**Hand-over after the visit: solar tide buoy**

The customer surveys ports and coasts, and builds and repairs its own field gear. It needs a moored, solar-powered buoy that measures the tide by satellite positioning, stores the raw data and sends ten-minute means by satellite. It will use 25 a year. Each is visited once a year, by small boat.

**Size and mass**
- At most 1.1 m wide, to pass the boat's stern rails, and 1.0 m high.
- At most 100 kg without mooring gear.

**At sea**
- In seagoing trim it comes back upright from a heel of 80 degrees.
- Its floating depth can be read from a boat.
- Salt water; the hull's temperature may move 35 K either way from that at assembly.
- Electronics sealed to IP68.

**Power**
- 12.8 V supply, 4 W mean load, 168 hours without sun.

**Loads**
- The crew lifts it by two slings with a 100 kg anchor clump hanging below; double that for snatch.
- The mooring may pull 2,000 N downward on one attachment.
- Crews will also lift the bare buoy by its upper works: its own weight, doubled.
- A boat nudges the top with 500 N; a hand pushes a solar panel with 300 N.

**Must mate with**
- Slings and moorings are joined on by 5/16 inch chain shackles: 9.5 mm pin, 13 mm jaw.
- Survey antenna, 134 mm across, 5/8-11 thread. Heading, satellite and wireless LAN antennas on 16 mm studs.
- Self-powered lantern, three M4 screws on a 100 mm circle.

**Service**
- One technician on the boat's deck changes batteries and memory card with hand tools. The solar panels stay on, and no lead can go into a wrong power socket.

**Maker**
A marine fabrication shop. It can take on one large, simple tool for the hull, and no hardened tooling.

# The design

Heights (z) are in mm above the ground on which the buoy stands.

## 1. What the sea and the crane ask
I budget 89 kg for the buoy and 11 kg for a counterweight chain, which always hangs below it at sea.
- **Sling lift:** (89 + 11 + 100) × 9.81 × 2 / 2 = 1,962 N per eye with upright slings. I design for 2,000 N.
- **Lift by the upper works:** 89 × 9.81 × 2 / 2 = 873 N at each of two points, taken as 900 N.
- **Energy without sun:** 4 W × 168 h = 672 Wh.

## 2. A wide hull that follows the tide
The hull is a disc 900 across. A slim spar 400 across would need 98 litres / 0.126 m² = 780 of draught, which leaves 220 of the permitted metre for panels and antennas. The disc gains 0.62 litre per millimetre, so 10 mm of error in depth is pushed back with about 62 N. It floats at about z = 285, with some 120 of freeboard to the rim at 403. A draught scale moulded into the side runs from 220 to 380, with a tick for each centimetre, so that no reading has to be converted. Its grooves are only 0.7 deep and hard to see from a boat. A black HDPE plate is therefore welded on beside them. Slots in it show the yellow hull as ticks and as the figures 25, 30 and 35, the depth of the feet in centimetres.

A disc can also float upside down. I keep weight low with a 7.2 kg steel disc and the batteries on the floor of a central pod, and with the chain on the mooring eyes. Batteries at deck level would sit about 290 higher and raise the buoy's centre of mass by 6.6 × 290 / 89 = 22.

## 3. The mooring's pull stays in steel
The hull is split upright into two identical foam-filled floats, so one mould makes both. A one-piece hull needs a tool twice as large, and has no seam in which steel can run straight from mooring to sling. In the split lie two 316 stainless keel plates, 8 thick, each with a mooring eye and a lifting eye.

The shackle's jaw sets the thickness: 8 plus two bush flanges of 2 makes 12 in a jaw of 13. At its thinnest the mooring eye has (24 − 13.5) × 8 = 84 mm², so 2,000 N gives a mean of 24 MPa there. The lifting eye lies 251 further out than the mooring eye. That couple, 2,000 × 251 / 381 = 1.3 kN, is held by the bottom ring as a tie and the deck plate as a strut.

## 4. Plastic that moves against steel
The floats are rotomoulded HDPE, wall 7. Such a moulding scatters by about 1%, or 8 mm over the 838 between bolts, so the bolt holes are drilled in a jig afterwards and closed with welded liners.

Bolts tightened on plastic go slack as it creeps. Each of the four float bolts is therefore tightened on a steel sleeve, and five disc springs round it hold the floats shut with about 1.1 kN. Over 35 K the ears move 838 × 0.00015 × 35 = 4.4 against the steel. The right keel plate locates the floats; the left one has slots that give 5 each way. The floats hang 4 clear of the ring, and tower and pod are bolted through upright slots where they come to rest.

## 5. One dry room
Instruments, radios and batteries sit in a welded 316 pod, 254 across and 2 thick, in a well of 268. Sealing a compartment in the floats would mean sealing on a moulding that scatters.

The lid closes on a 3.5 O-ring in a groove 2.6 deep, a squeeze of 26%. A relief valve opens at 0.34 bar. That pressure lifts the lid with 0.034 × 53,500 mm² = 1.8 kN, or 150 N on each of twelve M6 screws. The 3 mm floor is the weakest wall: 1.24 × 0.034 × (125 / 3)² = 73 MPa against a yield of 205.

A 1.7 kg zinc anode hangs under the pod. At 0.06 A its 1,060 Ah last about two years, and it is renewed at each yearly visit.

## 6. Sun from any side, and a way down through the top
The buoy turns freely, so four 15 W panels face four ways on a tower. The same area laid flat would be 630 square; it would cover the way to the pod and take the antennas' place. A day's 96 Wh is 6.4 hours of one panel at its rating.

Two hoops of 25.4 × 1.6 tube stand on a 6 mm deck plate and guard the top. Sheet carriers join them, with four windows behind each panel to save weight and a rib against a push. The top is a frame with an opening of 300 × 306, which passes the 292 lid. A hatch over it carries antennas and lantern. A closed top would mean lifting off the whole tower at each battery change.

The deck plate's thickness comes from the lift by the upper works, whose weak spot is a slot corner in it. At 5 mm that corner would see an estimated 185 MPa against 205. That is a margin of 1.11, where lifting gear usually gets 1.5 or more against yield, and a dropped buoy could hurt the crew. At 6 mm it sees 185 × (5 / 6)² = 128 MPa, a margin of 1.6.

The sixth millimetre adds 0.9 kg about 110 above the centre of mass that buoy and chain share near z = 300, a moment of 99 kg·mm. The chain therefore weighs 11 kg and not 10: the eleventh, 0.87 in water, hangs 288 below that centre and brings back 251 kg·mm.

## 7. Two batteries, and leads that survive service
One 12.8 V, 30 Ah battery gives 384 / 4 = 96 h, which is too short. Two give 192 h. Each has a fuse on its plus pole and a coiled cord with a keyed plug. The two battery sockets are equal and in parallel, so either plug may go in either.

The electronics tray hangs from the lid, so the lid's own leads stay plugged in. Four panel leads and four antenna leads run inside the tower to sockets on the lid. The antenna loom has one coil, so the hatch can stand on the deck, held by a lanyard shorter than the loom's stretch.

The satellite antenna is only 170 from the survey antenna. Both positioning antennas therefore have a filter, and the modem sends only between two means.

## 8. Making 25 a year
- **Rotomoulded:** floats, from one mould without pins.
- **Laser-cut 316, some folded or rolled:** keel plates, ring, feet, deck plate, carriers, top plate, hatch, pod shell. Tenons place feet, tabs and ribs for welding.
- **Bent tube:** hoops, their ends milled level.
- **Turned:** liners, sleeves, bushes, plugs, lid; the pod's flange is faced after welding, so that no warp reaches the seal.
- **Milled or routed:** battery cradle, tray, draught plates.
- **Bought:** panels, batteries, controller, radios, antennas, lantern, connectors, shackles, springs, anode, fasteners.

Nothing is driven; there are no motors or reducers.

## 9. Order of assembly
1. Weld feet and tabs to the ring; bolt on the keel plates.
2. Drill, line, foam and plug the floats, and weld on their draught plates at a height set from the bolt holes; close them on the keel plates.
3. Weld the pod and face its flange; fit anode, ballast, posts and cradle. Lower it into the well and bolt it.
4. Weld the tower, lower it and bolt it through the carriers' windows. Fit the panels.
5. Lower batteries, clamp and lid through the top; leak-test.
6. Fit the hatch with its antennas, then the shackles. Read the waterline afloat.

**Service:** six hatch screws, eight plugs, twelve lid screws; lift the lid clear and undo two battery plugs; then four clamp screws.

## 10. Check against the brief
- **Width 1.1 m:** met; 900, or 920 with the lifting shackles swung out.
- **Height 1.0 m:** met; 855, or 882 with the mooring shackles hanging.
- **Mass 100 kg:** met; about 89 kg, or about 100 with the 11 kg chain.
- **Upright from 80 degrees:** to be tested. I estimate 81 with the chain and about 71 without, so the chain is not optional. One degree is little for an estimate: it must be redone with weighed parts before release, and chain added if it falls short. Beyond that it stays upside down.
- **Readable depth:** to be tested from a boat; the draught plates give it directly in centimetres, with figures 39 high. They add a step to the making of each float.
- **35 K:** to be tested; 5 of travel for 4.4 leaves only 0.6 for errors in drilling and in centring the sleeves. Some HDPE grows by 0.0002 per K and would move 5.4; the slots in the left keel plate must be lengthened to suit the grade chosen.
- **IP68:** to be tested on every pod, at a depth and for a time still to be asked of the customer.
- **168 hours:** to be tested in the cold; full batteries give 192 h at their rated capacity, and cold takes a part of that. Winter charging isn't shown: the yield in the darkest month at the customer's sites must be worked out against 96 Wh a day.
- **Sling lift and mooring pull:** to be tested by proof load, with the slings at their real angle; the eyes themselves are lightly stressed. Beyond 11 degrees from upright a sling pulls more than 2,000 N, so keel plates and deck plate must be worked out for that angle. Afloat, 118 × 0.62 = 73 litres of reserve hold only 0.7 kN: a mooring pull of 2,000 N drags the buoy under, and the customer must be asked how deep.
- **Lift by the upper works:** to be tested, with slings on both hoops. A slot corner in the deck plate is the weak spot, at an estimated 128 MPa against 205, a margin of 1.6.
- **Nudge and push:** to be tested.
- **Shackles, antennas, lantern:** met; 9.5 pins in holes of 10.2 and 10.5, 12 in the 13 jaw, 16 studs and the 5/8 bolt in holes of 16.5, three M4 holes on a 100 circle. The hoops rise 48 above the survey antenna's dome and hide a little low sky. What that costs in height accuracy is open; if a trial shows too much, the antenna must be raised.
- **Service by one person, panels on:** to be tested on a moving deck; the layout allows it.
- **No wrong power socket:** met; panel and battery plugs don't fit each other's sockets, and like plugs may be swapped. The four antenna plugs do fit each other's sockets, and only colour rings tell them apart. A swap could send the modem's power into a positioning antenna, so the satellite lead still needs a plug of another kind.
- **One hull tool:** met; one mould without pins makes both floats, and the rest is cut, bent, turned or milled without hardened tooling.
- **Salt water:** to be tested; 316 can pit in crevices, so the zinc must be renewed yearly.
- **Tide data:** to be tested afloat; receiver, tilt sensor, logger and modem ride on the tray.

design.py (build123d, millimetres) builds the pieces and their assembly, and ends with product, the parts list, where each made piece names the folder of its shop programs. Its other words: bodies: what moves as one, the first standing still; joins: how the copies of a body hold; joints: a tree, each at 0 in the pose drawn; cables: drawn only; order: each copy with the way it comes from, and how far; show: about six seconds of the product at work; yearly: how many are made in a year; spec: the ratings, loads, sizes and flows of such a product. Part 1 of 3:

FILE: design.py
"""Solar GNSS tide buoy.

Two foam-filled floats are bolted to a pair of keel plates, which carry the mooring's pull up to the lifting eyes.
A sealed pod in the well between the floats has ballast and batteries on its floor, and the electronics hang from its lid.
The tower over it carries four solar panels, the survey antenna and the lantern; the pod is serviced through a hatch in its top, with the tower in place.
All structural metal is 316 stainless steel. At sea the buoy always hangs an 11 kg counterweight chain from its mooring shackles.
With that it rights itself from 80 degrees; beyond, like every discus hull, it floats upside down.
"""
import functools
import math

from build123d import *


# ---- Floats
HULL_R = 450
FLAT_R = 204
CROWN_R = 370  # the deck falls away outside this
WELL_R = 134  # the sea flushes the gap round the pod
HULL_Z = 80
KNUCKLE_Z = 199
RIM_Z = 403
DECK_Z = 407
WALL = 7  # nominal; the moulding scatters between 6 and 8
FOAM_GAP, FOAM_R = 0.4, 2.2  # the foam fills the shell; it is drawn this much smaller, with round edges
CHINE_R = 10
EDGE_R = 6
BOLT_X = 419
BOLT_Z = (241, 374)
EAR_Y = 56  # floor of the bolt pockets
POCKETS = ((397, 219, 263, 21), (387, 338, 470, 32))  # inner side, bottom, top, corner radius
POCKET_DRAFT = 1.5
POCKET_FLOOR_R = 4
# The moulding's sizes scatter by 1%. Its bolt holes are therefore drilled in a jig, from the deck and the well, and closed by welded liners.
EAR_BORE = 22
LINER_D, LINER_BORE, LINER_HEAD, LINER_CHAMFER = EAR_BORE - 0.3, 16.3, (28, 2), 0.5
SLEEVE_D, SLEEVE_BORE, SLEEVE_CHAMFER = 16, 13, 0.4
# Each bolt is tightened on its sleeve. Disc springs round the sleeve, under the nut, hold the ears shut with 1.1 kN:
# five in series are pressed 2 of their 3.75, and give 0.4 to 1.6 kN over the ears' scatter of 1 and 0.3 of cold or creep.
SPRING_D, SPRING_BORE, SPRING_T, SPRING_LAND = 31.5, 16.3, 1.25, 0.5  # DIN 2093 series B
SPRINGS, SPRING_FREE, SPRING_FITTED = 5, 2, 1.6
SPRING_SEAT = (17, 34, 3)  # a washer that slides on the sleeve
SLEEVE_AHEAD = 4  # each sleeve is pushed so far past its place while its springs go on, and guides the whole free stack; the nut draws it back
DATUM_HOLE, DATUM_SLOT = 16.2, (18, 16.4)  # in the right keel plate they locate the floats; the slot is upright
SLEEVE_SLOT = (26, 17)  # in the left keel plate: 5 each way, where 35 K moves an ear by 4.4 against the steel
RECESS_X, RECESS_Z = 275, 295  # field in the mating face
RECESS = (190, 130, 5)  # long, high, deep
FILL_D = 25  # foam hole
PLUG_D, PLUG_HEAD, PLUG_CHAMFER = 38, 3, 0.8
PLUG_SPIGOT = (FILL_D - 0.3, WALL)
TICKS, TICK_TOP, TICK_PITCH = 17, 380, 10  # draught scale: a tick for each centimetre above the feet's soles
TICK_ANGLE = 45
TICK_SHORT, TICK_LONG = 35, 42
TICK_W, TICK_DEPTH, TICK_FLANK = 5.2, 0.7, 2
TICK_SWELL, TICK_RELIEF = (0.4, TICK_SHORT), (1.8, TICK_LONG + WALL)  # step and width behind the scale, in wall and foam
# A black plate beside the ticks repeats them and adds the depth in centimetres. One size of slot, routed through it, makes ticks and figures.
SCALE, SCALE_T, SCALE_FIT = (78, 176, 6), 2, 0.05  # wide, high, corner radius
SCALE_TURN = math.degrees((TICK_LONG / 2 + 3 + SCALE[0] / 2) / HULL_R)  # from the ticks' middle to the plate's
SCALE_SLOT, SCALE_TICK_U, SCALE_FIGURE_U = (11, 5), -28.5, 9
SCALE_DEPTHS, FIGURE, FIGURE_PITCH = (25, 30, 35), 17, 28
SEGMENTS = ((0, 2, 0), (1, 1, 90), (1, -1, 90), (0, -2, 0), (-1, -1, 90), (-1, 1, 90), (0, 0, 0))  # across and up in half figures, and turn
FIGURE_SEGMENTS = {"0": (0, 1, 2, 3, 4, 5), "2": (0, 1, 3, 4, 6), "3": (0, 1, 2, 3, 6), "5": (0, 2, 3, 5, 6)}

# ---- Keel frame
KEEL_T = 8
PLATE_T = 6  # ring, feet, tabs, ears and sill bars
FIT = 0.25  # play on each side of a piece that is set in and welded
LIFT_EYE = (421, 434)
MOOR_EYE = (170, 12)
EYE_R, EYE_HOLE = 12, 10.5
BUSH_SEAT, BUSH_PRESS, BUSH_BORE, BUSH_L = 13.5, 0.08, 10.2, 3.9  # a pair of renewable bushes takes the wear in each mooring eye
BUSH_FLANGE, BUSH_CHAMFER = (19, 2), 0.4
KEEL_TOP = DECK_Z - 2  # under the deck plate, which lies on the floats
LIFT_LUG = ((398, DECK_Z), (446, 402))  # inner and outer root
KEEL_STEP = (440, 340)  # below this height the plate's edge lies back in the seam
KEEL_WINDOW = ((165, 115), (375, 220), (375, 365), (165, 365))
TONGUE_W, TONGUE_Z = 56, 40  # the mooring lug tapers below this height
RING_R, RING_BORE_R = 204, 90
RING_TOP = 76  # the floats hang clear of the ring by more than their height scatters
RING_Z = RING_TOP - PLATE_T
RING_BOLT_Z = 47
RING_TAB_W, RING_TAB_Z = 52, 29
TENON_W, TENON_H = 24, 5
FOOT_X, FOOT_Y, FOOT_W = 15, 190, 70
FOOT_TIP, FOOT_TIP_R = (-3, 10), 10
FOOT_FLANKS = ((-19, 46), (25, 25), 55)  # a point on the hollow flank, one on the full flank, and where that ends
FOOT_HOLE = (8, 44)
TAB_X = (216, 286)  # tower bolts
TAB_W, TAB_TOP, TAB_R = 32, 446, 6
TAB_BOLT_Z = 428
TAB_HEEL = 8  # spreads a leg's pull into the deck plate, in place of a heavy weld
TAB_SLOT = 15  # upright, in the keel plate: tower and pod are bolted where they come to rest
POD_BOLT_X = 156
M4_HOLE, M5_HOLE, M6_HOLE, M10_HOLE, M12_HOLE, M16_HOLE = 4.5, 5.5, 6.6, 11, 13, 16.5
WELD_NUTS = {5: (10, 4, 7, 0.7), 10: (17, 8, 12.5, 1.15)}  # DIN 929: across flats, high, hole for the pilot, pilot's length

# ---- Shackles: 5/16 inch screw-pin chain shackles
SHACKLE_BAR, SHACKLE_JAW, SHACKLE_LEG, SHACKLE_EYE_D, SHACKLE_EYE_T = 8, 13, 24, 19, 9
SHACKLE_PIN, SHACKLE_PITCH = 9.525, 25.4 / 16  # 3/8-16 UNC
LIFT_DROOP, MOOR_DROOP = 41, 13

# ---- Tower
DECK_T = 6  # it bears the buoy's weight when slung by the hoops, and is the strut between the two keel plates when lifted by their eyes
SHEET_T = 2  # carriers, top plate and clamp strips
TOWER_Z = DECK_Z + DECK_T
LEG_R, LEG_Z, LEG_LEAN = 360, 412, 15  # the legs' radius at this height; it doesn't follow the deck plate's thickness, so the carriers keep their place
HOOP_Z, HOOP_D, HOOP_BEND = 842, 25.4, 70
HOOP_WALL = 1.6  # boat rail tube
ARM_TIP_R, ARM_TAPERS = 26, (18, 8)  # arms along the split and across it
HUB_R, HUB_BORE_R, HUB_BLEND = 195, 152, 70
EAR_WAY = (172, -15, 32)  # reach, front and back: it passes the pod's nuts only with the tower the right way round
KEEL_PLAY = 1  # round the keel plates' tabs in the deck plate
FACES = (-45, 45, 135, 225)
SILL_Z = 436  # the lip on which each panel stands
CARRIER_INSET = 7  # behind the hoop's centre line
CARRIER_H, LIP_W, LIP_R = 340, 24, 5
HAND_HOLD = (182, 85, 175, 30, 18)  # inner side, bottom, top, lower and upper radius
WELD_RELIEF = (180, 243, 283, 8, 3)
TIE_HOLES, TIE_D = ((221, 13), (209, 73), (184, 202)), 5  # the top pair has screws in it, which take the clips of an added sensor's lead
# Four windows behind each panel lighten the tower, and leave the panel a cross to lie on. The tower bolts are started through them.
WINDOW, WINDOW_R, WINDOW_BAR = 130, 15, 32
RIB_L, RIB_H, RIB_END = 310, 18, 8  # it stands behind the cross's upright, and bears a push on the panel
RIB_TENON, RIB_TENON_PITCH = (10, 1.5), 200
JBOX_AT = (-60, 258)
PANEL, PANEL_T = 316, 3
CELL_W, CELL_H, CELL_GAP, CELL_RISE = 100.5, 25, 0.5, 0.5
JBOX = (50, 40, 14)
STRIP_L, STRIP_W, STRIP_LAP = 262, 24, 5
STRIP_HOLE = 16  # from the edge that lies on the panel
SCREW_PITCH = 123
RIVET_D, RIVET_HOLE, RIVET_L = 6.9, 7.1, 7.5  # M5 blind rivet nut; its length behind the sheet as set
RIVET_HEAD, RIVET_BULB = (10, 1), (9, 1.5)
SPACER_W, SPACER_T = 18.5, 5
TAPE_T = 3  # sponge under each clamp strip, squeezed to 2
SILL_W, SILL_HOLE = 20, 12
TOP_Z = 768  # upper face of the hatch
TOP_HALF, RIM_OUT = 178.3, 177.6  # the top plate fits between the carriers' upper edges
HATCH, HATCH_R = (314, 342), 12  # it lifts out between the hoops
HATCH_WAY, HATCH_WAY_R = (300, 306), 40  # passes the pod's lid, tray and batteries; the round corners brace the tower
HATCH_SCREW_U, HATCH_SCREW_V = (-140, -20, 110), 162  # uneven, so that the hatch fits one way only
RIM_TOP, RIM_L, RIM_R = 796, 336, 3
RIM_HOLES, RIM_HOLE_D, RIM_HOLE_Z, RIM_FIRST, RIM_PITCH = 6, 6, 788, 35, 21
HAND_HOLE, HAND_HOLE_D = (0, 135), 100  # to the switch
LANTERN_AT, LANTERN_PCD = (-141, 0), 100
LANTERN_FLANGE = (110, 11)
DOME_D, DOME_H = 134, 39
DOME_SOCKET = (-35, 0)
PUCKS = {"Heading antenna": (175, 0), "Satellite antenna": (15, -170), "WLAN antenna": (-90, 90)}
PUCK_STUD = 12  # M16 x 1, with the TNC socket on its end

# ---- Clips of the outside leads: rubber-lined P-clips on M4 weld studs
LEAD_D = 5  # panel and antenna leads
LEAD_CLIP, LOOM_CLIP = (LEAD_D, 12), (12.2, 16)  # bore, and from its middle to the stud; a loom is the four antenna leads
CLIP_W, CLIP_WALL, CLIP_TAB, CLIP_STUD_L = 12, 2.3, 1.6, 10
CLIP_V = 172  # on a carrier: each panel's lead, and the loom's last clip
LOOM_U, LOOM_V = 136, 268  # the loom's first clip on the rear left carrier
LOOM_START = (-110, 75)  # its clip under the hatch
HATCH_CLIPS = {"Heading antenna": ((-10, -58), 64), "Satellite antenna": ((-110, -26), 180), "WLAN antenna": ((-52, 34), 151)}  # place, turn
COIL_R, COIL_V = 32, 105  # one turn between those two clips lets the hatch be stood on the deck

# ---- Pod
POD_D, POD_WALL, POD_L = 254, 2, 390  # rolled from a cut blank, whose length sets the diameter within 0.2
FLOOR_Z, FLOOR_T = 90, 3  # the floor closes the shell's very end, so that no air is caught under it
POD_FEET, POD_FOOT_W = (90, 210, 330), 40  # their tenons enter the ring in three positions, of which only one brings the pod's ears to the keel plates
POD_SLOT, TENON_LEAD = (TENON_W + 2, 5), 2
FLANGE_D, FLANGE_BORE, FLANGE_T, FLANGE_SEAT, FLANGE_CHAMFER = 292, 247, 11, 3, 0.5
FLANGE_LEAD, FLANGE_LEAD_ANGLE = 1.5, 30  # leads tray and cradle out of the shell
SEAL_BORE, SEAL_CORD, GROOVE_W, GROOVE_DEPTH = 254, 3.5, 4.8, 2.6
LID_T, LID_SPIGOT, LID_PLAY, LID_CHAMFER = 5, 2, 0.8, 0.6
LID_SCREWS, LID_PCD = 12, 276
JACK_ANGLES = (105, 285)  # two of its own screws, run into these M6 holes, lift the lid against a vacuum
DOWEL_D, DOWEL_SEAT, DOWEL_ANGLE = 4, 3.97, 15
POD_EAR_H, POD_EAR_END = 40, 168
UNF, UNF_PITCH = 11.11, 1.27  # 7/16-20 UNF ports of the underwater connectors and the valve
PORT_R, INNER_PORT_R = 98, 55
SOLAR_ANGLES = (210, 300, 30, 120)  # each opposite its panel's junction box
COAX_PLACES = ((INNER_PORT_R, 135), (INNER_PORT_R, 195), (PORT_R, 180), (PORT_R, 150))  # survey, heading, satellite, WLAN
SWITCH_ANGLE, LAMP_ANGLE, VALVE_ANGLE = 90, 60, 345
HANDLE_TURN, HANDLE_STUDS = 75, 136
HANDLE_D, HANDLE_SPAN, HANDLE_H, HANDLE_BEND = 10, 106, 48, 15
HANDLE_FOOT = (34, 18, 3)
PORT_CORD, PORT_GROOVE = 1.5, 1.15
SWITCH_TURN = 90  # a rotary switch: neither depth nor a breaker can work it
FLOOR_STUD_L, LID_STUD_L, ANODE_STUD_L = 30, 12, 20
# 1.7 kg of zinc give 1060 Ah: two years for 0.6 m2 of wetted steel at 0.1 A/m2. It is renewed yearly, from below.
ANODE_D, ANODE_H, ANODE_TAPER, ANODE_BORE = 125, 25, 6, 32
ANODE_INSERT = (80, 4)  # cast-in steel plate, which alone is clamped

# ---- Batteries and tray
BALLAST_D, BALLAST_T, BALLAST_GRIP = 244, 20, 50  # 7 kg on the pod's floor, with a finger hole on each side
BATTERY, BATTERY_GAP = (181, 77, 167), 1  # two lie side by side
POLE_X, POLE_Y = 72, 26
BATTERY_WELL, BATTERY_GRIP = (76, 40, 22), (14, 8)  # the carrying handle lies flush across a well in the lid
FUSE, FUSE_Y = (14, 36, 14), 28  # the holder's body, and from the plus pole to its middle
BOOT_D, BOOT_H = 17, 8
CORD_D, CORD_R, CORD_TURNS = 8, 32, 3  # each battery's lead is a coiled cord, which stows itself as the lid comes down
CORD_AT = ((52, -35), (-28, 0))
INSERT_D = 246  # cradle and tray pass the flange, and the shell steadies them
CRADLE_T, CRADLE_FLOOR = 15, 9
FINGER_D, FINGER_Y = 24, 98  # a hole on each side lifts the cradle level
POST_X, POST_Y, POST_AF = 30, 92, 10
PAD = (90, 112, 25)
PAD_FITTED = 17  # 24 to 40% squeeze over the batteries' tolerance
CLAMP = (92, 206, 3)
CLAMP_SCREW_L = 16  # they start in the posts while the pad is still free, and draw it down
# The tray hangs face down from the lid, so that all leads of the lid stay plugged in at service. Places on it are seen from its face.
TRAY_T = 8
HANGER_PITCH, HANGER_L = 152, 45
TRAY_LEG_L, TRAY_LEG_STUD = 60, 16  # the legs screw the tray to the hangers, and the lid stands on them on the bench
CABLE_WAY_W = 16
CABLE_WAYS = {"harness": (84, 240), "receiver": (104, 30), "modem": (116, 150)}  # notches in the rim: from this radius, at this angle
STANDOFF_L, STANDOFF_STUD = 8, 6
PCB_T = 1.6
BOARD, BOARD_AT, BOARD_CORNER = (130, 76), (0, -24), 2
BOARD_HOLES = [(x, y) for x in (-60, 0, 60) for y in (-33, 33)]
HEADERS = {"J1": (-30, 31), "J5": (16, 30), "J6": (34, 30), "J8": (59, 4), "J9": (-59, 12), "J10": (-14, -32), "J11": (-59, -12), "J13": (-45, -32)}
HEADER_PITCH = 2.5  # JST XH
CARDS = {"GNSS receiver": ((91, 0), (46, 71)), "WLAN unit": ((-86, -38), (34, 30))}  # place, size
CARD_MARGIN, CARD_CAN = 3.5, 6
BOXES = {"Charge controller": ((0, 45), (110, 50, 30), 0), "Tilt sensor": ((0, -97), (40, 30, 16), 0),
         "Satellite modem": ((-90, 14), (45, 41, 14), 90)}  # place, size, turn
BOX_FOOT = (11, 14, 3)
POWER_SOCKETS, POWER_SOCKET = ((33, 96), (-33, 96)), (24, 24, 10)
POWER_THREAD, POWER_SOCKET_H = 20, 22
DESICCANT_AT = (50, -90)

# ---- Sizes that follow
WASHER_Y = EAR_Y + LINER_HEAD[1]
LINER_L = EAR_Y - KEEL_T / 2
SPRING_Y = WASHER_Y + SPRING_SEAT[2]
NUT_Y = SPRING_Y + SPRINGS * SPRING_FITTED
SLEEVE_L = WASHER_Y + NUT_Y
KEEL_TABS = [(POD_BOLT_X - 14, TAB_X[0] + TAB_W / 2), (TAB_X[1] - TAB_W / 2, TAB_X[1] + TAB_W / 2)]  # from, to
FACE_SLOPE = math.tan(math.radians(LEG_LEAN)) / math.sqrt(2)
FACE_LEAN = math.atan(FACE_SLOPE)
LEG_HALF = LEG_R / math.sqrt(2)
PANEL_V = SHEET_T + PANEL / 2  # the panel's middle, above the lip's inside radius
POD_MID_R = (POD_D - POD_WALL) / 2
FLANGE_Z = FLOOR_Z + POD_L - FLANGE_SEAT
LID_Z = FLANGE_Z + FLANGE_T
LID_TOP, LID_UNDER = LID_Z + LID_T, LID_Z - LID_SPIGOT
CRADLE_Z = FLOOR_Z + BALLAST_T
BATTERY_Y, BATTERY_Z = (BATTERY[1] + BATTERY_GAP) / 2, CRADLE_Z + CRADLE_FLOOR
POST_L = CRADLE_FLOOR + BATTERY[2] + PAD_FITTED
CLAMP_Z = CRADLE_Z + POST_L
TRAY_BACK = LID_UNDER - HANGER_L
WINDOW_OUT = (WINDOW + WINDOW_BAR) / 2  # from the panel's middle
HANGERS = [(sx * HANGER_PITCH / 2, sy * HANGER_PITCH / 2) for sx in (-1, 1) for sy in (-1, 1)]
POSTS = [(sx * POST_X, sy * POST_Y) for sx in (-1, 1) for sy in (-1, 1)]
BOTTOM = (Align.CENTER, Align.CENTER, Align.MIN)
TOP = (Align.CENTER, Align.CENTER, Align.MAX)


def polar(radius, angle, about=(0, 0)):
    return about[0] + radius * math.cos(math.radians(angle)), about[1] + radius * math.sin(math.radians(angle))


def tangent(point, centre, radius, side):
    """Where a line from point touches a circle; side 1 is anticlockwise round the circle."""
    away = math.atan2(point[1] - centre[1], point[0] - centre[0])
    return polar(radius, math.degrees(away + side * math.acos(radius / math.dist(point, centre))), centre)


def leg_half(z):
    """Half the side of the square that the four legs' centre lines make at this height."""
    return LEG_HALF - (z - LEG_Z) * FACE_SLOPE


def carrier_half(v):
    """Half a carrier's width at v up its slope: its edge touches the leg."""
    z = SILL_Z + v * math.cos(FACE_LEAN) + CARRIER_INSET * math.sin(FACE_LEAN)
    return leg_half(z) - math.sqrt((HOOP_D / 2 + 0.08) ** 2 - CARRIER_INSET**2) * math.hypot(1, math.sin(FACE_LEAN))


def card_holes(size):
    return [(sx * (size[0] / 2 - CARD_MARGIN), sy * (size[1] / 2 - CARD_MARGIN)) for sx in (-1, 1) for sy in (-1, 1)]


def box_holes(size):
    return [(side * (size[0] + BOX_FOOT[0]) / 2, 0) for side in (-1, 1)]


LIP_HALF = math.floor(leg_half(SILL_Z) - HOOP_D / 2 - 1)
SCREW_ROW = [(k * SCREW_PITCH, 0) for k in (-1, 0, 1)]
STRIP_OUT = PANEL / 2 - STRIP_LAP + STRIP_HOLE
STRIPS = [Pos(0, PANEL_V) * Rot(0, 0, turn) * Pos(0, STRIP_OUT) for turn in (90, 0, -90)]  # left, top and right, on a carrier
STRIP_SCREWS = [strip * Pos(*at) for strip in STRIPS for at in SCREW_ROW]
LID_HOLES = [polar(LID_PCD / 2, k * 360 / LID_SCREWS) for k in range(LID_SCREWS)]
JACK_HOLES = [polar(LID_PCD / 2, angle) for angle in JACK_ANGLES]
HATCH_SCREWS = [(u, side * HATCH_SCREW_V) for side in (-1, 1) for u in HATCH_SCREW_U]
FLOAT_BOLTS = [(side * BOLT_X, z) for side in (-1, 1) for z in BOLT_Z]
DOWEL_AT = polar(LID_PCD / 2, DOWEL_ANGLE)
SOLAR_PORTS, COAX_PORTS = [polar(PORT_R, angle) for angle in SOLAR_ANGLES], [polar(*place) for place in COAX_PLACES]
SWITCH_AT, LAMP_AT, VALVE_AT = (polar(PORT_R, angle) for angle in (SWITCH_ANGLE, LAMP_ANGLE, VALVE_ANGLE))
HANDLE_FEET = [polar(side * HANDLE_STUDS / 2, HANDLE_TURN) for side in (-1, 1)]
LANTERN_HOLES = [polar(LANTERN_PCD / 2, angle) for angle in (30, 150, 270)]
STANDOFFS = [Pos(*BOARD_AT) * Pos(*at) for at in BOARD_HOLES] + [Pos(*place) * Pos(*at) for place, size in CARDS.values() for at in card_holes(size)]
BOX_SCREWS = [Pos(*place) * Rot(0, 0, turn) * Pos(*at) for place, size, turn in [*BOXES.values(), *[(at, POWER_SOCKET, 0) for at in POWER_SOCKETS]]
              for at in box_holes(size)]
TRAY_M4 = [*BOX_SCREWS, Pos(*DESICCANT_AT)]
FILL_HOLES = [(side * RECESS_X, -KEEL_T / 2 - RECESS[2], RECESS_Z) for side in (-1, 1)]


# ======== Floats

def hull_section(inset):
    cone = math.atan2(KNUCKLE_Z - HULL_Z, HULL_R - FLAT_R)
    crown = (CROWN_R, DECK_Z - inset)
    rim = (HULL_R - inset, RIM_Z - inset * (1 - 2 * (DECK_Z - RIM_Z) / (HULL_R - CROWN_R)))
    with BuildSketch(Plane.XZ) as section:
        with BuildLine():
            Polyline(crown, (WELL_R + inset, DECK_Z - inset), (WELL_R + inset, HULL_Z + inset), (FLAT_R - inset * math.tan(cone / 2), HULL_Z + inset),
                     (HULL_R - inset, KNUCKLE_Z + inset * math.tan(math.pi / 4 - cone / 2)), rim)
            TangentArc(crown, rim, tangent=(1, 0))
        make_face()
        fillet(section.vertices().filter_by(lambda corner: abs(corner.X - CROWN_R) > 1), CHINE_R - inset)
    return section.sketch


def bolt_pockets(inset):
    """The four drafted pockets, open to the side, in which the bolt heads and nuts sit."""
    with BuildPart() as pockets:
        with BuildSketch(Plane.XZ.offset(EAR_Y - inset)):
            for inner, bottom, top, radius in POCKETS:
                with Locations((inner - inset, bottom - inset)):
                    RectangleRounded(120, top - bottom + 2 * inset, radius + inset, align=(Align.MIN, Align.MIN))
        extrude(amount=220, taper=-POCKET_DRAFT)
        fillet(pockets.edges().group_by(Axis.Y)[-1], POCKET_FLOOR_R + inset)
        mirror(about=Plane.YZ)
    return pockets.part


def recesses(inset):
    """A sunk field in each mating face stiffens it and takes the plug's head."""
    long, high, deep = RECESS
    slope = 60
    more = 2 * inset * math.tan(math.radians(90 - slope) / 2)
    with BuildPart() as fields:
        with BuildSketch(Plane.XZ.offset(KEEL_T / 2 + deep + inset)):
            with Locations((-RECESS_X, RECESS_Z), (RECESS_X, RECESS_Z)):
                RectangleRounded(long + more, high + more, 25 + more / 2)
        extrude(amount=-deep - 1, taper=-slope)
        fillet(fields.edges().group_by(Axis.Y)[0], 2 * EDGE_R + inset)
    return fields.part


def draught_ticks():
    """Grooves whose flanks and ends slope gently, so that the powder lies evenly on them; every fifth is longer."""
    heights = [TICK_TOP - k * TICK_PITCH for k in range(TICKS)]
    floor, mouth = TICK_W / 2 - TICK_FLANK, (TICK_W + TICK_FLANK) / 2
    with BuildPart() as ticks:
        with BuildSketch(Plane.XZ):
            with Locations([(HULL_R, z) for z in heights]):
                Polygon((-TICK_DEPTH, floor), (-TICK_DEPTH, -floor), (TICK_DEPTH / 2, -mouth), (TICK_DEPTH / 2, mouth), align=None)
        revolve(axis=Axis.Z, revolution_arc=-180)
        for k, z in enumerate(heights):
            half = (TICK_LONG if k % 5 == 3 else TICK_SHORT) / 2
            end = [(HULL_R + steps * TICK_DEPTH, math.degrees((half + steps * TICK_FLANK) / HULL_R)) for steps in (-2, 4)]
            with BuildSketch(Plane.XY.offset(z)):
                Polygon(*[polar(radius, 180 + TICK_ANGLE + side * angle) for side in (-1, 1) for radius, angle in end[::-side]], align=None)
        extrude(amount=(mouth + TICK_PITCH / 2) / 2, both=True, mode=Mode.INTERSECT)
    return ticks.part


def behind_ticks(inset, step, width):
    """The wall follows the draught scale's grooves, and stands a little further in there."""
    with BuildPart() as band:
        with Locations(Rot(0, 0, 180 + TICK_ANGLE) * Pos(HULL_R - inset, 0, TICK_TOP - (TICKS - 1) * TICK_PITCH / 2)):
            Box(WALL, width, TICKS * TICK_PITCH)
        Cylinder(HULL_R - inset - step, DECK_Z, align=BOTTOM, mode=Mode.SUBTRACT)
    return band.part


@functools.cache
def float_body(inset=0):
    """The float's outside; with inset, the room within its wall."""
    with BuildPart() as body:
        revolve(hull_section(inset), Axis.Z, -180)
        Box(3 * HULL_R, KEEL_T + 2 * inset, 2 * DECK_Z, align=BOTTOM, mode=Mode.SUBTRACT)
        if not inset:
            fillet([edge for face in body.faces().filter_by(Plane.XZ) for edge in face.edges()], EDGE_R)
        add(bolt_pockets(inset), mode=Mode.SUBTRACT)
        if not inset:
            fillet(body.edges(Select.NEW), EDGE_R)
        add(recesses(inset), mode=Mode.SUBTRACT)
    return body.part


def ear_bores(diameter):
    with BuildPart() as bores:
        with BuildSketch(Plane.XZ):
            with Locations(FLOAT_BOLTS):
                Circle(diameter / 2)
        extrude(amount=EAR_Y + 1)
    return bores.part


def make_float():
    with BuildPart() as shell:
        add(float_body())
        add(draught_ticks(), mode=Mode.SUBTRACT)
        add(float_body(WALL), mode=Mode.SUBTRACT)
        add(behind_ticks(WALL, *TICK_SWELL))
        add(ear_bores(EAR_BORE), mode=Mode.SUBTRACT)
        with Locations(FILL_HOLES):
            Cylinder(FILL_D / 2, 3 * WALL, rotation=(90, 0, 0), mode=Mode.SUBTRACT)
    return shell.part


def sharp_edges(part):
    """The outside edges at which two faces meet at an angle."""
    normals = {}
    for face in part.faces():
        for edge in face.edges():
            normals.setdefault(edge, []).append(face.normal_at(edge @ 0.5))
    return [edge for edge, pair in normals.items() if pair[0].get_angle(pair[-1]) > 15 and not part.is_inside(edge @ 0.5 + pair[0] - pair[-1])]


def make_foam_core():
    with BuildPart() as core:
        add(float_body(WALL + FOAM_GAP))
        fillet(sharp_edges(core.part), FOAM_R)
        add(bolt_pockets(WALL + 2 * FOAM_GAP), mode=Mode.SUBTRACT)  # the wall is least even round the pockets
        add(behind_ticks(WALL + FOAM_GAP, *TICK_RELIEF), mode=Mode.SUBTRACT)
        add(ear_bores(LINER_D + 2 * FOAM_GAP), mode=Mode.SUBTRACT)
    return core.part


def make_fill_plug():
    with BuildPart() as plug:
        Cylinder(PLUG_D / 2, PLUG_HEAD, align=BOTTOM)
        Cylinder(PLUG_SPIGOT[0] / 2, PLUG_SPIGOT[1], align=TOP)
        chamfer(plug.edges().group_by(Axis.Z)[0] + plug.edges().group_by(Axis.Z)[-1], PLUG_CHAMFER)
    return plug.part


def make_draught_plate():
    """It is bent round the float's side; the yellow hull shows through its slots. It stands on the x axis at its true height."""
    slots = [Pos(SCALE_TICK_U, TICK_TOP - k * TICK_PITCH) for k in range(TICKS)]
    for depth in SCALE_DEPTHS:
        for side, figure in zip((-1, 1), str(depth)):
            middle = SCALE_FIGURE_U + side * FIGURE_PITCH / 2
            for k in FIGURE_SEGMENTS[figure]:
                across, up, turn = SEGMENTS[k]
                slots.append(Pos(middle + across * FIGURE / 2, 10 * depth + up * FIGURE / 2) * Rot(0, 0, turn))
    with BuildSketch() as face:
        with Locations((0, TICK_TOP - (TICKS - 1) * TICK_PITCH / 2)):
            RectangleRounded(*SCALE)
        with Locations(slots):
            SlotOverall(*SCALE_SLOT, mode=Mode.SUBTRACT)
    with BuildPart() as plate:
        extrude(Plane.YZ * face.sketch, HULL_R + 2 * SCALE_T, dir=(1, 0, 0))
        Cylinder(HULL_R + SCALE_FIT + SCALE_T, 2 * DECK_Z, mode=Mode.INTERSECT)
        Cylinder(HULL_R + SCALE_FIT, 2 * DECK_Z, mode=Mode.SUBTRACT)
    return plate.part


def make_ear_liner():
    with BuildPart() as liner:
        Cylinder(LINER_HEAD[0] / 2, LINER_HEAD[1], align=BOTTOM)
        Cylinder(LINER_D / 2, LINER_L, align=TOP)
        chamfer(liner.edges().group_by(Axis.Z)[0], LINER_CHAMFER)
        with Locations((0, 0, LINER_HEAD[1])):
            CounterSinkHole(LINER_BORE / 2, LINER_BORE / 2 + LINER_CHAMFER, counter_sink_angle=90)
    return liner.part


def make_bolt_sleeve():
    """One sleeve runs through both floats, the keel plate and the disc springs, and takes the bolt's tension."""
    with BuildPart() as sleeve:
        with BuildSketch():
            Circle(SLEEVE_D / 2)
            Circle(SLEEVE_BORE / 2, mode=Mode.SUBTRACT)
        extrude(amount=SLEEVE_L)
        chamfer(sleeve.edges().filter_by(GeomType.CIRCLE).group_by(SortBy.RADIUS)[-1], SLEEVE_CHAMFER)
    return sleeve.part


# ======== Keel frame

def keel_plate(sleeve_ways):
    """x is the radius and y the height. Mooring eye, lifting eye, pod and tower all hang on this one plate."""
    inner, outer = MOOR_EYE[0] - TONGUE_W / 2, MOOR_EYE[0] + TONGUE_W / 2
    lug_in, lug_out = LIFT_LUG
    with BuildPart() as keel:
        with BuildSketch() as outline:
            with BuildLine():
                tip = tangent((inner, TONGUE_Z), MOOR_EYE, EYE_R, 1), tangent((outer, TONGUE_Z), MOOR_EYE, EYE_R, -1)
                head = tangent(lug_out, LIFT_EYE, EYE_R, 1), tangent(lug_in, LIFT_EYE, EYE_R, -1)
                Polyline(head[1], lug_in, (lug_in[0], KEEL_TOP), (WELL_R, KEEL_TOP), (WELL_R, RING_TOP), (inner, RING_TOP), (inner, TONGUE_Z), tip[0])
                ThreePointArc(tip[0], polar(EYE_R, -90, MOOR_EYE), tip[1])
                Polyline(tip[1], (outer, TONGUE_Z), (outer, RING_TOP), (FLAT_R - 1, RING_TOP), (FLAT_R - 1, HULL_Z),
                         (KEEL_STEP[0], KNUCKLE_Z), KEEL_STEP, (lug_out[0], KEEL_STEP[1] + KEEL_T), lug_out, head[0])
                ThreePointArc(head[0], polar(EYE_R, 90, LIFT_EYE), head[1])
            make_face()
            for start, end in KEEL_TABS:
                with Locations(((start + end) / 2, DECK_Z)):
                    RectangleRounded(end - start, 2 * (TAB_TOP - DECK_Z), TAB_R)
            with BuildSketch(mode=Mode.SUBTRACT) as window:
                Polygon(*KEEL_WINDOW, align=None)
                fillet(window.vertices(), 25)
            add(sleeve_ways, mode=Mode.SUBTRACT)
            with Locations([(x, TAB_BOLT_Z) for x in (POD_BOLT_X, *TAB_X)]):
                SlotOverall(TAB_SLOT, M10_HOLE, rotation=90, mode=Mode.SUBTRACT)
        extrude(amount=KEEL_T)
        for at, diameter in ((LIFT_EYE, EYE_HOLE), (MOOR_EYE, BUSH_SEAT), ((MOOR_EYE[0], RING_BOLT_Z), M12_HOLE)):
            with Locations(at):
                Hole(diameter / 2)
    return keel.part


def make_keel_plate():
    """The left plate: the sleeves slide in its slots as the floats grow and shrink."""
    with BuildSketch() as slots:
        with Locations([(BOLT_X, z) for z in BOLT_Z]):
            SlotOverall(*SLEEVE_SLOT)
    return keel_plate(slots.sketch)


def make_datum_keel_plate():
    """The right plate: both its sleeves are held along the split, so that the frame can't shift in the hull."""
    with BuildSketch() as seats:
        with Locations((BOLT_X, BOLT_Z[0])):
            SlotOverall(*DATUM_SLOT, rotation=90)
        with Locations((BOLT_X, BOLT_Z[1])):
            Circle(DATUM_HOLE / 2)
    return keel_plate(seats.sketch)


def make_eye_bush():
    with BuildPart() as bush:
        Cylinder(BUSH_FLANGE[0] / 2, BUSH_FLANGE[1], align=BOTTOM)
        Cylinder((BUSH_SEAT + BUSH_PRESS) / 2, BUSH_L, align=TOP)
        chamfer(bush.edges().group_by(Axis.Z)[0], BUSH_CHAMFER)
        Hole(BUSH_BORE / 2)
    return bush.part


def make_bottom_ring():
    with BuildPart() as ring:
        with BuildSketch():
            Circle(RING_R)
            Circle(RING_BORE_R, mode=Mode.SUBTRACT)
            with PolarLocations(0, 2):
                with Locations((MOOR_EYE[0], 0)):
                    Rectangle(TONGUE_W + 4 * FIT, KEEL_T + 2 * FIT, mode=Mode.SUBTRACT)
                with Locations((MOOR_EYE[0], -(KEEL_T + PLATE_T) / 2), (FOOT_X, FOOT_Y)):
                    Rectangle(TENON_W + 2 * FIT, PLATE_T + 2 * FIT, mode=Mode.SUBTRACT)
            with Locations([Rot(0, 0, angle) * Pos(POD_MID_R - FIT, 0) for angle in POD_FEET]):
                RectangleRounded(POD_SLOT[1], POD_SLOT[0], 1, mode=Mode.SUBTRACT)
        extrude(amount=PLATE_T)
    return ring.part


def make_foot():
    hollow, full, full_end = FOOT_FLANKS
    heel, toe = polar(FOOT_TIP_R, 180, FOOT_TIP), polar(FOOT_TIP_R, -52, FOOT_TIP)
    with BuildPart() as foot:
        with BuildSketch():
            with BuildLine():
                Polyline((FOOT_W / 2, full_end), (FOOT_W / 2, RING_Z), (-FOOT_W / 2, RING_Z))
                ThreePointArc((-FOOT_W / 2, RING_Z), hollow, heel)
                ThreePointArc(heel, polar(FOOT_TIP_R, -90, FOOT_TIP), toe)
                ThreePointArc(toe, full, (FOOT_W / 2, full_end))
            make_face()
            with Locations((0, RING_Z + TENON_H / 2)):
                Rectangle(TENON_W, TENON_H)
        extrude(amount=PLATE_T)
        with Locations(FOOT_HOLE):
            Hole(4)
    return foot.part


def make_ring_tab():
    half = RING_TAB_W / 2
    with BuildPart() as tab:
        with BuildSketch():
            Polygon((-half, RING_Z), (-half, TONGUE_Z), (6 - half, RING_TAB_Z), (half - 6, RING_TAB_Z), (half, TONGUE_Z), (half, RING_Z), align=None)
            with Locations((0, RING_Z + TENON_H / 2)):
                Rectangle(TENON_W, TENON_H)
        extrude(amount=PLATE_T)
        with Locations((0, RING_BOLT_Z)):
            Hole(M12_HOLE / 2)
    return tab.part


# ======== Tower

def make_deck_plate():
    """A hub with an arm to each leg. Only narrow slots, for the keel plates' tabs and the tenons of its own, break the arms."""
    reach, front_edge, back_edge = EAR_WAY
    with BuildPart() as deck:
        with BuildSketch() as web:
            Circle(HUB_R)
            for turn, taper in zip((0, 90), ARM_TAPERS):
                tip = polar(ARM_TIP_R, 90 - taper, (LEG_R, 0))
                root = (0, tip[1] + tip[0] * math.tan(math.radians(taper)))
                with PolarLocations(0, 2, turn):
                    Polygon((0, -root[1]), (tip[0], -tip[1]), tip, root, align=None)
                with PolarLocations(LEG_R, 2, turn):
                    Circle(ARM_TIP_R)
            fillet(web.vertices().filter_by(lambda corner: abs(math.hypot(corner.X, corner.Y) - HUB_R) < 0.01), HUB_BLEND)
            Circle(HUB_BORE_R, mode=Mode.SUBTRACT)
            with PolarLocations(LEG_R, 4):
                Circle(4, mode=Mode.SUBTRACT)  # vents and drains each leg
            with Locations((0, (front_edge + back_edge) / 2)):
                RectangleRounded(2 * reach, back_edge - front_edge, DECK_T, mode=Mode.SUBTRACT)
            for start, end in KEEL_TABS:
                with Locations([(side * (start + end) / 2, (FIT - KEEL_PLAY) / 2) for side in (-1, 1)]):
                    RectangleRounded(end - start + 3 * KEEL_PLAY, KEEL_T + KEEL_PLAY + FIT, 1.5, mode=Mode.SUBTRACT)
            with Locations([(side * x, (KEEL_T + PLATE_T) / 2) for side in (-1, 1) for x in TAB_X]):
                Rectangle(TENON_W + 2 * FIT, PLATE_T + 2 * FIT, mode=Mode.SUBTRACT)
        extrude(amount=DECK_T)
    return deck.part


def make_deck_tab():
    """It stands on y = 0 with its heel toward the leg, and carries a weld nut."""
    half, high = TAB_W / 2, TAB_TOP - TOWER_Z
    with BuildPart() as tab:
        with BuildSketch() as outline:
            Polygon((-half, 0), (half + TAB_HEEL, 0), (half + TAB_HEEL, 1), (half, TAB_HEEL), (half, high), (-half, high), align=None)
            fillet(outline.vertices().group_by(Axis.Y)[-1], TAB_R)
            Rectangle(TENON_W, DECK_T - 1, align=(Align.CENTER, Align.MAX))
        extrude(amount=PLATE_T)
        with Locations((0, TAB_BOLT_Z - TOWER_Z)):
            Hole(WELD_NUTS[10][2] / 2)
    return tab.part


def flange_section(plane, thickness, leg):
    """A right-angle bend that leaves the origin along +x and rises to leg along +y; inside radius one thickness."""
    with BuildSketch(plane) as section:
        with BuildLine():
            CenterArc((0, 2 * thickness), 2 * thickness, -90, 90)
            Polyline((2 * thickness, 2 * thickness), (2 * thickness, leg), (thickness, leg), (thickness, 2 * thickness))
            CenterArc((0, 2 * thickness), thickness, -90, 90)
            Line((0, thickness), (0, 0))
        make_face()
    return section.sketch


def hoop_corners(extra):
    """The hoop's centre line, with each leg longer by extra below the deck plate."""
    foot, top = leg_half(TOWER_Z - extra), leg_half(HOOP_Z)
    return [(-foot, -foot, -extra), (-top, -top, HOOP_Z - TOWER_Z), (top, -top, HOOP_Z - TOWER_Z), (foot, -foot, -extra)]


def make_hoop():
    with BuildPart() as hoop:
        with BuildLine() as path:
            FilletPolyline(*hoop_corners(5), radius=HOOP_BEND)
        with BuildSketch(Plane(path.line @ 0, z_dir=path.line % 0)):
            Circle(HOOP_D / 2)
            Circle(HOOP_D / 2 - HOOP_WALL, mode=Mode.SUBTRACT)
        sweep()
        Box(2 * LEG_R, 2 * LEG_R, HOOP_D, align=TOP, mode=Mode.SUBTRACT)
    return hoop.part


def carrier_web():
    """x runs across the face and y up its slope from the lip."""
    step = SHEET_T + (carrier_half(SHEET_T) - LIP_HALF) / math.sin(FACE_LEAN)
    side = [(LIP_HALF, SHEET_T), (LIP_HALF, step), (carrier_half(CARRIER_H), CARRIER_H)]
    with BuildSketch() as web:
        Polygon(*side, *[(-u, v) for u, v in reversed(side)], align=None)
        with BuildSketch(mode=Mode.SUBTRACT) as notches:
            for inner, bottom, top, lower_r, upper_r in (HAND_HOLD, WELD_RELIEF):
                with Locations((inner, bottom)):
                    Rectangle(80, top - bottom, align=(Align.MIN, Align.MIN))
                for v, radius in ((bottom, lower_r), (top, upper_r)):
                    fillet(notches.vertices().sort_by_distance((inner, v, 0))[0], radius)
            mirror(about=Plane.YZ)
        with Locations((0, PANEL_V)):
            with GridLocations(2 * WINDOW_OUT, 2 * WINDOW_OUT, 2, 2):
                RectangleRounded(WINDOW, WINDOW, WINDOW_R, mode=Mode.SUBTRACT)
            with GridLocations(0, RIB_TENON_PITCH, 1, 2):
                Rectangle(SHEET_T + 2 * FIT, RIB_TENON[0] + 2 * FIT, mode=Mode.SUBTRACT)
        with Locations([(way * u, v) for way in (-1, 1) for u, v in TIE_HOLES]):
            Circle(TIE_D / 2, mode=Mode.SUBTRACT)
        with Locations(STRIP_SCREWS):
            Circle(RIVET_HOLE / 2, mode=Mode.SUBTRACT)
    return web.sketch


def make_carrier():
    with BuildPart() as carrier:
        extrude(carrier_web(), SHEET_T, dir=(0, 0, -1))
        extrude(flange_section(Plane((0, SHEET_T, -SHEET_T), (0, -1, 0), (-1, 0, 0)), SHEET_T, LIP_W + SHEET_T), LIP_HALF, both=True)
        fillet(carrier.edges().filter_by(Axis.Y).group_by(Axis.Z)[-1], LIP_R)
        with Locations([(u, 0, PANEL_T + SILL_HOLE) for u, _ in SCREW_ROW]):
            Cylinder(M5_HOLE / 2, 3 * SHEET_T, rotation=(90, 0, 0), mode=Mode.SUBTRACT)
    return carrier.part


def make_carrier_rib():
    """It stands on y = 0, with two tenons for the carrier's slots, and tapers to both ends."""
    half = RIB_L / 2
    with BuildPart() as rib:
        with BuildSketch():
            Polygon((-half, 0), (half, 0), (half, RIB_END), (half / 2, RIB_H), (-half / 2, RIB_H), (-half, RIB_END), align=None)
            with GridLocations(RIB_TENON_PITCH, 0, 2, 1):
                Rectangle(*RIB_TENON, align=(Align.CENTER, Align.MAX))
        extrude(amount=SHEET_T)
    return rib.part


TOP_TURN = FACES[1]  # the rims stand on the two faces that have no hoop
TOP_UNDER = TOP_Z - 2 * SHEET_T
TOP_ROOT = RIM_OUT - 2 * SHEET_T
RIM_U = [side * (RIM_FIRST + k * RIM_PITCH) for side in (-1, 1) for k in range(RIM_HOLES)]


def top_web():
    with BuildSketch() as web:
        RectangleRounded(2 * TOP_HALF, 2 * TOP_ROOT, 3)
        RectangleRounded(*HATCH_WAY, HATCH_WAY_R, mode=Mode.SUBTRACT)
        with Locations(HATCH_SCREWS):
            Circle(WELD_NUTS[5][2] / 2, mode=Mode.SUBTRACT)
    return web.sketch


def make_top_plate():
    with BuildPart() as top:
        extrude(top_web(), SHEET_T)
        for side in (-1, 1):
            extrude(flange_section(Plane((0, side * TOP_ROOT, 0), (0, side, 0), (side, 0, 0)), SHEET_T, RIM_TOP - TOP_UNDER), RIM_L / 2, both=True)
        fillet(top.edges().filter_by(Axis.Y).group_by(Axis.Z)[-1], RIM_R)
        with Locations([(u, 0, RIM_HOLE_Z - TOP_UNDER) for u in RIM_U]):
            Cylinder(RIM_HOLE_D / 2, 3 * TOP_HALF, rotation=(90, 0, 0), mode=Mode.SUBTRACT)
    return top.part


def make_hatch():
    """It lies on the top plate and carries the antennas and the lantern"""
    holes = [(HAND_HOLE, HAND_HOLE_D), (DOME_SOCKET, 18), *[(at, M16_HOLE) for at in ((0, 0), *PUCKS.values())],
             *[((LANTERN_AT[0] + x, LANTERN_AT[1] + y), M4_HOLE) for x, y in LANTERN_HOLES]]
    with BuildPart() as hatch:
        with BuildSketch():
            RectangleRounded(*HATCH, HATCH_R)
        extrude(amount=SHEET_T)
        for at, diameter in holes:
            with Locations(Vector(at).rotate(Axis.Z, -TOP_TURN)):
                Hole(diameter / 2)
        with Locations(HATCH_SCREWS):
            Hole(M5_HOLE / 2)
    return hatch.part


def strip(width, thickness, edge, hole=M5_HOLE):
    """A flat bar with the three panel screws on the x axis and one edge at y = edge."""
    with BuildPart() as bar:
        with BuildSketch():
            with Locations((0, edge + width / 2)):
                RectangleRounded(STRIP_L, width, 4)
        extrude(amount=thickness)
        with Locations(SCREW_ROW):
            Hole(hole / 2)
    return bar.part


def make_clamp_strip():
    return strip(STRIP_W, SHEET_T, -STRIP_HOLE)


def make_spacer_strip():
    return strip(SPACER_W, SPACER_T, STRIP_W - STRIP_HOLE - SPACER_W, RIVET_HEAD[0] + 0.5)


def make_sill_bar():
    return strip(SILL_W, PLATE_T, SILL_HOLE - SILL_W)


# ======== Pod

def pod_foot():
    """One of the shell's feet, hanging from y = 0: it passes the floor and stands on the ring, with its tenon in a slot."""
    high, half = FLOOR_Z - RING_TOP, TENON_W / 2
    side = [(POD_FOOT_W / 2, 0), (POD_FOOT_W / 2, -high), (half, -high), (half, TENON_LEAD - high - TENON_H), (half - TENON_LEAD, -high - TENON_H)]
    with BuildSketch() as foot:
        Polygon(*[(-u, v) for u, v in side], *reversed(side), align=None)
    return foot.sketch


def make_pod_shell():
    with BuildPart() as shell:
        for angle in POD_FEET:
            extrude(Plane.YZ.rotated((0, 0, angle)) * pod_foot(), POD_D / 2 + 1)
        Cylinder(POD_D / 2, POD_L, align=BOTTOM)
        Cylinder(POD_D / 2, 2 * POD_L, mode=Mode.INTERSECT)
        Hole(POD_D / 2 - POD_WALL)
    return shell.part


def make_pod_floor():
    """It lies against the shell's end, and the shell's feet centre it by three notches."""
    with BuildPart() as floor:
        with BuildSketch():
            Circle(POD_D / 2)
            with BuildSketch(mode=Mode.SUBTRACT):
                with Locations([Rot(0, 0, angle) * Pos(POD_D / 2, 0) for angle in POD_FEET]):
                    Rectangle(POD_FOOT_W, POD_FOOT_W + 4 * FIT)
                Circle(POD_D / 2 - POD_WALL - FIT, mode=Mode.SUBTRACT)
        extrude(amount=FLOOR_T)
    return floor.part


GROOVE_R = SEAL_BORE / 2 + SEAL_CORD / 2  # middle of the O-ring's groove
FLANGE_LEAD_H = FLANGE_LEAD / math.tan(math.radians(FLANGE_LEAD_ANGLE))


def make_pod_flange():
    with BuildPart() as flange:
        with BuildSketch():
            Circle(FLANGE_D / 2)
            Circle(FLANGE_BORE / 2, mode=Mode.SUBTRACT)
        extrude(amount=FLANGE_T)
        chamfer(flange.edges().group_by(Axis.Z)[-1], FLANGE_CHAMFER)
        Cylinder(POD_D / 2 + FIT, FLANGE_SEAT, align=BOTTOM, mode=Mode.SUBTRACT)
        with Locations((0, 0, FLANGE_SEAT)):
            Cone(FLANGE_BORE / 2 + FLANGE_LEAD, FLANGE_BORE / 2, FLANGE_LEAD_H, align=BOTTOM, mode=Mode.SUBTRACT)
        with BuildSketch(Plane.XY.offset(FLANGE_T)):
            Circle(GROOVE_R + GROOVE_W / 2)
            Circle(GROOVE_R - GROOVE_W / 2, mode=Mode.SUBTRACT)
        extrude(amount=-GROOVE_DEPTH, mode=Mode.SUBTRACT)
        with Locations(LID_HOLES):
            Hole(3)
        with Locations(DOWEL_AT):
            Hole(DOWEL_SEAT / 2)
    return flange.part


COAX_HOLE, LAMP_HOLE, PORT_HOLE, DOWEL_HOLE = 16.2, 12.2, 11.3, 4.3


def make_pod_lid():
    with BuildPart() as lid:
        Cylinder(FLANGE_D / 2, LID_T, align=BOTTOM)
        Cylinder((FLANGE_BORE - LID_PLAY) / 2, LID_SPIGOT, align=TOP)
        chamfer(lid.edges().group_by(Axis.Z)[0] + lid.edges().group_by(Axis.Z)[-1], LID_CHAMFER)
        for places, diameter in ((LID_HOLES, M6_HOLE), (JACK_HOLES, 6), ([DOWEL_AT], DOWEL_HOLE), ([*SOLAR_PORTS, VALVE_AT], PORT_HOLE),
                                 ([*COAX_PORTS, SWITCH_AT], COAX_HOLE), ([LAMP_AT], LAMP_HOLE)):
            with Locations(places):
                Hole(diameter / 2)
    return lid.part

def make_pod_ear():
    with BuildPart() as ear:
        with BuildSketch() as outline:
            with Locations((POD_D / 2, 0)):
                Rectangle(POD_EAR_END - POD_D / 2, POD_EAR_H, align=(Align.MIN, Align.CENTER))
            fillet(outline.vertices().group_by(Axis.X)[-1], 10)
        extrude(amount=PLATE_T)
        with Locations((POD_BOLT_X, 0)):
            Hole(M10_HOLE / 2)
    return ear.part


POST_TAP, POST_DRILL = 16, 21


def make_post():
    with BuildPart() as post:
        with BuildSketch():
            RegularPolygon(POST_AF / 2, 6, major_radius=False)
        extrude(amount=POST_L)
        with Locations(Pos(0, 0, POST_L), Rot(180, 0, 0)):
            Hole(2.5, POST_DRILL)
            CounterSinkHole(3, 3.5, POST_TAP, 90)
    return post.part


def make_ballast():
    """The posts screw it down on the floor's studs."""
    with BuildPart() as ballast:
        Cylinder(BALLAST_D / 2, BALLAST_T, align=BOTTOM)
        with PolarLocations(BALLAST_GRIP, 2):
            Hole(FINGER_D / 2)
        with Locations(POSTS):
            Hole(M6_HOLE / 2)
    return ballast.part


CRADLE_POCKET = (BATTERY[0] + 2, 2 * BATTERY[1] + BATTERY_GAP + 1, 6.5)  # long, wide, corner radius
CRADLE_HOLE = 17  # wide enough that a cocked cradle can't lock on the posts
FINGER_HOLES = [(0, side * FINGER_Y) for side in (-1, 1)]


def make_battery_cradle():
    with BuildPart() as cradle:
        Cylinder(INSERT_D / 2, CRADLE_T, align=BOTTOM)
        with BuildSketch(Plane.XY.offset(CRADLE_FLOOR)):
            RectangleRounded(*CRADLE_POCKET)
        extrude(amount=CRADLE_T, mode=Mode.SUBTRACT)
        with Locations(POSTS):
            Hole(CRADLE_HOLE / 2)
        with Locations(FINGER_HOLES):
            Hole(FINGER_D / 2)
    return cradle.part


def make_battery_clamp():
    with BuildPart() as clamp:
        with BuildSketch():
            RectangleRounded(CLAMP[0], CLAMP[1], 12)
        extrude(amount=CLAMP[2])
        with Locations(POSTS):
            Hole(M6_HOLE / 2)
    return clamp.part


def make_battery_pad():
    with BuildPart() as pad:
        with BuildSketch():
            RectangleRounded(PAD[0], PAD[1], 6)
        extrude(amount=PAD[2])
    return pad.part


def make_tray():
    with BuildPart() as tray:
        with BuildSketch():
            Circle(INSERT_D / 2)
            for start, angle in CABLE_WAYS.values():
                SlotCenterPoint(polar(INSERT_D / 2 + 5, angle), polar(start, angle), CABLE_WAY_W, mode=Mode.SUBTRACT)
        extrude(amount=TRAY_T)
        for places, diameter in ((HANGERS, M6_HOLE), (STANDOFFS, 3), (TRAY_M4, 4)):
            with Locations(places):
                Hole(diameter / 2)
    return tray.part


def circuit_card(size, holes):
    with BuildPart() as card:
        with BuildSketch():
            RectangleRounded(*size, BOARD_CORNER)
        extrude(amount=PCB_T)
        with Locations(holes):
            Hole(1.6)
    return card.part


def make_main_board():
    return circuit_card(BOARD, BOARD_HOLES)


# ======== Bought units

def make_solar_panel():
    """36 cut cells on a composite back, with the junction box behind."""
    with BuildPart() as panel:
        Box(PANEL, PANEL, PANEL_T, align=BOTTOM)
        with BuildSketch(Plane.XY.offset(PANEL_T)):
            with GridLocations(CELL_W + CELL_GAP, CELL_H + CELL_GAP, 3, 12):
                Rectangle(CELL_W, CELL_H)
        extrude(amount=CELL_RISE, taper=60)
        with Locations((JBOX_AT[0], JBOX_AT[1] - PANEL_V)):
            Box(*JBOX, align=TOP)
    return panel.part


def make_panel_tape():
    with BuildPart() as tape:
        with Locations((0, STRIP_LAP / 2 - STRIP_HOLE)):
            Box(STRIP_L - 8, STRIP_LAP, TAPE_T, align=BOTTOM)
    return tape.part


LENS_Z, LENS_H = 24, 52


def make_lantern_base():
    with BuildPart() as base:
        Cylinder(LANTERN_FLANGE[0] / 2, LANTERN_FLANGE[1], align=BOTTOM)
        Cylinder(45, LENS_Z, align=BOTTOM)
        fillet(base.edges().filter_by(GeomType.CIRCLE).filter_by(lambda edge: edge.center().Z > 1 and (edge.radius > 50 or edge.center().Z > 20)), 1)
        Cylinder(33, LENS_Z + 15, align=BOTTOM)
        with Locations((0, 0, LENS_Z + 15)):
            with PolarLocations(33, 36):
                Box(3, 1.5, 15, align=TOP)
        with Locations(LANTERN_HOLES):
            Hole(M4_HOLE / 2)
    return base.part


def make_lantern_optic():
    with BuildPart() as optic:
        with BuildSketch(Plane.XZ):
            Polygon((0, 0), (16, 0), (7, 10), (7, 16), (20, 28), (30, 28), (30, 32), (0, 32), align=None)
        revolve(axis=Axis.Z)
    return optic.part


def make_lantern_lens():
    with BuildPart() as lens:
        Cone(40, 37.5, LENS_H, align=BOTTOM)
        fillet(lens.edges().group_by(Axis.Z)[-1], 5)
        Cone(37.5, 35, LENS_H - 2.5, align=BOTTOM, mode=Mode.SUBTRACT)
    return lens.part


BUMPER_Z, BUMPER_H = 9, 10
MOUNT_D, MOUNT_PITCH = 15.875, 25.4 / 11  # 5/8-11 UNC survey mount
TNC_D, TNC_PITCH, TNC_L = 11.11, 25.4 / 28, 14  # TNC, 7/16-28 UNEF
N_D, N_PITCH = 15.875, 25.4 / 24  # N type, 5/8-24 UNEF


def make_gnss_antenna():
    radius = DOME_D / 2 - 3
    with BuildPart() as antenna:
        with BuildSketch(Plane.XZ):
            with BuildLine():
                Polyline((0, DOME_H), (0, 0), (radius - 6, 0), (radius, BUMPER_Z), (radius, BUMPER_Z + BUMPER_H))
                TangentArc((0, DOME_H), (radius, BUMPER_Z + BUMPER_H), tangent=(1, 0))
            make_face()
        revolve(axis=Axis.Z)
        Cylinder(MOUNT_D / 2, 20, align=BOTTOM, mode=Mode.SUBTRACT)
        with Locations(DOME_SOCKET):
            Cylinder(TNC_D / 2, TNC_L, align=TOP)
    return antenna.part


def make_antenna_bumper():
    with BuildPart() as bumper:
        Cylinder(DOME_D / 2, BUMPER_H, align=BOTTOM)
        fillet(bumper.edges().filter_by(GeomType.CIRCLE), 2)
        Hole(DOME_D / 2 - 3)
    return bumper.part


def make_puck():
    with BuildPart() as puck:
        Cylinder(24, 14, align=BOTTOM)
        fillet(puck.edges().group_by(Axis.Z)[-1], 6)
        Cylinder(8, PUCK_STUD, align=TOP)
        with Locations((0, 0, -PUCK_STUD)):
            Cylinder(TNC_D / 2, TNC_L, align=TOP)
    return puck.part


PLUG_L, PLUG_GRIP = 40, 9


def make_plug(thread, nut, boot):
    """A cable plug: coupling nut with its mouth on z = 0, and the moulded boot above."""
    with BuildPart() as plug:
        Cylinder(nut / 2, PLUG_L / 2, align=BOTTOM)
        chamfer(plug.edges().filter_by(GeomType.CIRCLE), 0.8)
        with Locations((0, 0, PLUG_L / 2)):
            Cone(boot / 2, boot / 3, PLUG_L / 2, align=BOTTOM)
        Cylinder(thread / 2, PLUG_GRIP, align=BOTTOM, mode=Mode.SUBTRACT)
    return plug.part


def gland_head(diameter, height, seal, hexagon=False):
    """The head of a lid fitting, with the groove for an O-ring of this bore under it."""
    with BuildPart() as head:
        if hexagon:
            add(hexagon_head(diameter, height))
        else:
            Cylinder(diameter / 2, height, align=BOTTOM)
            chamfer(head.edges().group_by(Axis.Z)[-1], 0.8)
        with BuildSketch():
            Circle(seal / 2 + PORT_CORD + 0.3)
            Circle(seal / 2 - 0.3, mode=Mode.SUBTRACT)
        extrude(amount=PORT_GROOVE, mode=Mode.SUBTRACT)
    return head.part


UNF_SEAL, COAX_SEAL, LAMP_SEAL = 13, 18, 14
UNF_TAIL, FITTING_TAIL = 17, 19
SOLAR_SOCKET_H, COAX_SOCKET_H, SWITCH_HEAD, SWITCH_STEM = 28, 20, 4, 8


def make_solar_socket():
    with BuildPart() as socket:
        add(gland_head(19, 8, UNF_SEAL, hexagon=True))
        with Locations((0, 0, 8)):
            Cylinder(8, SOLAR_SOCKET_H - 8, align=BOTTOM)
        Cylinder(UNF / 2, UNF_TAIL, align=TOP)
    return socket.part


def make_relief_valve():
    with BuildPart() as valve:
        add(gland_head(19, 8, UNF_SEAL, hexagon=True))
        with Locations((0, 0, 8)):
            Cylinder(7.5, 10, align=BOTTOM)
        Cylinder(UNF / 2, UNF_TAIL, align=TOP)
    return valve.part


def make_coax_socket():
    with BuildPart() as socket:
        add(gland_head(24, 5, COAX_SEAL, hexagon=True))
        with Locations((0, 0, 5)):
            Cylinder(N_D / 2, COAX_SOCKET_H - 5, align=BOTTOM)
        Cylinder(8, FITTING_TAIL, align=TOP)
    return socket.part


def make_switch_body():
    with BuildPart() as body:
        add(gland_head(24, SWITCH_HEAD, COAX_SEAL))
        Cylinder(8, FITTING_TAIL, align=TOP)
        with Locations((0, 0, SWITCH_HEAD)):
            Cylinder(6, SWITCH_STEM, align=TOP, mode=Mode.SUBTRACT)
    return body.part


def make_switch_button():
    """The turn button: a stem, a disc and a wing for finger and thumb."""
    with BuildPart() as button:
        Cylinder(5.95, SWITCH_STEM + 0.5, align=BOTTOM)
        with Locations((0, 0, SWITCH_STEM + 0.5)):
            Cylinder(11, 3, align=BOTTOM)
        with BuildSketch(Plane.XY.offset(SWITCH_STEM + 3.5)):
            SlotOverall(20, 6)
        extrude(amount=11)
        fillet(button.edges().group_by(Axis.Z)[-1], 1)
    return button.part


def make_status_lamp():
    with BuildPart() as lamp:
        add(gland_head(20, 4, LAMP_SEAL))
        with Locations((0, 0, 4)):
            Sphere(4)
        Cylinder(6, FITTING_TAIL, align=TOP)
    return lamp.part
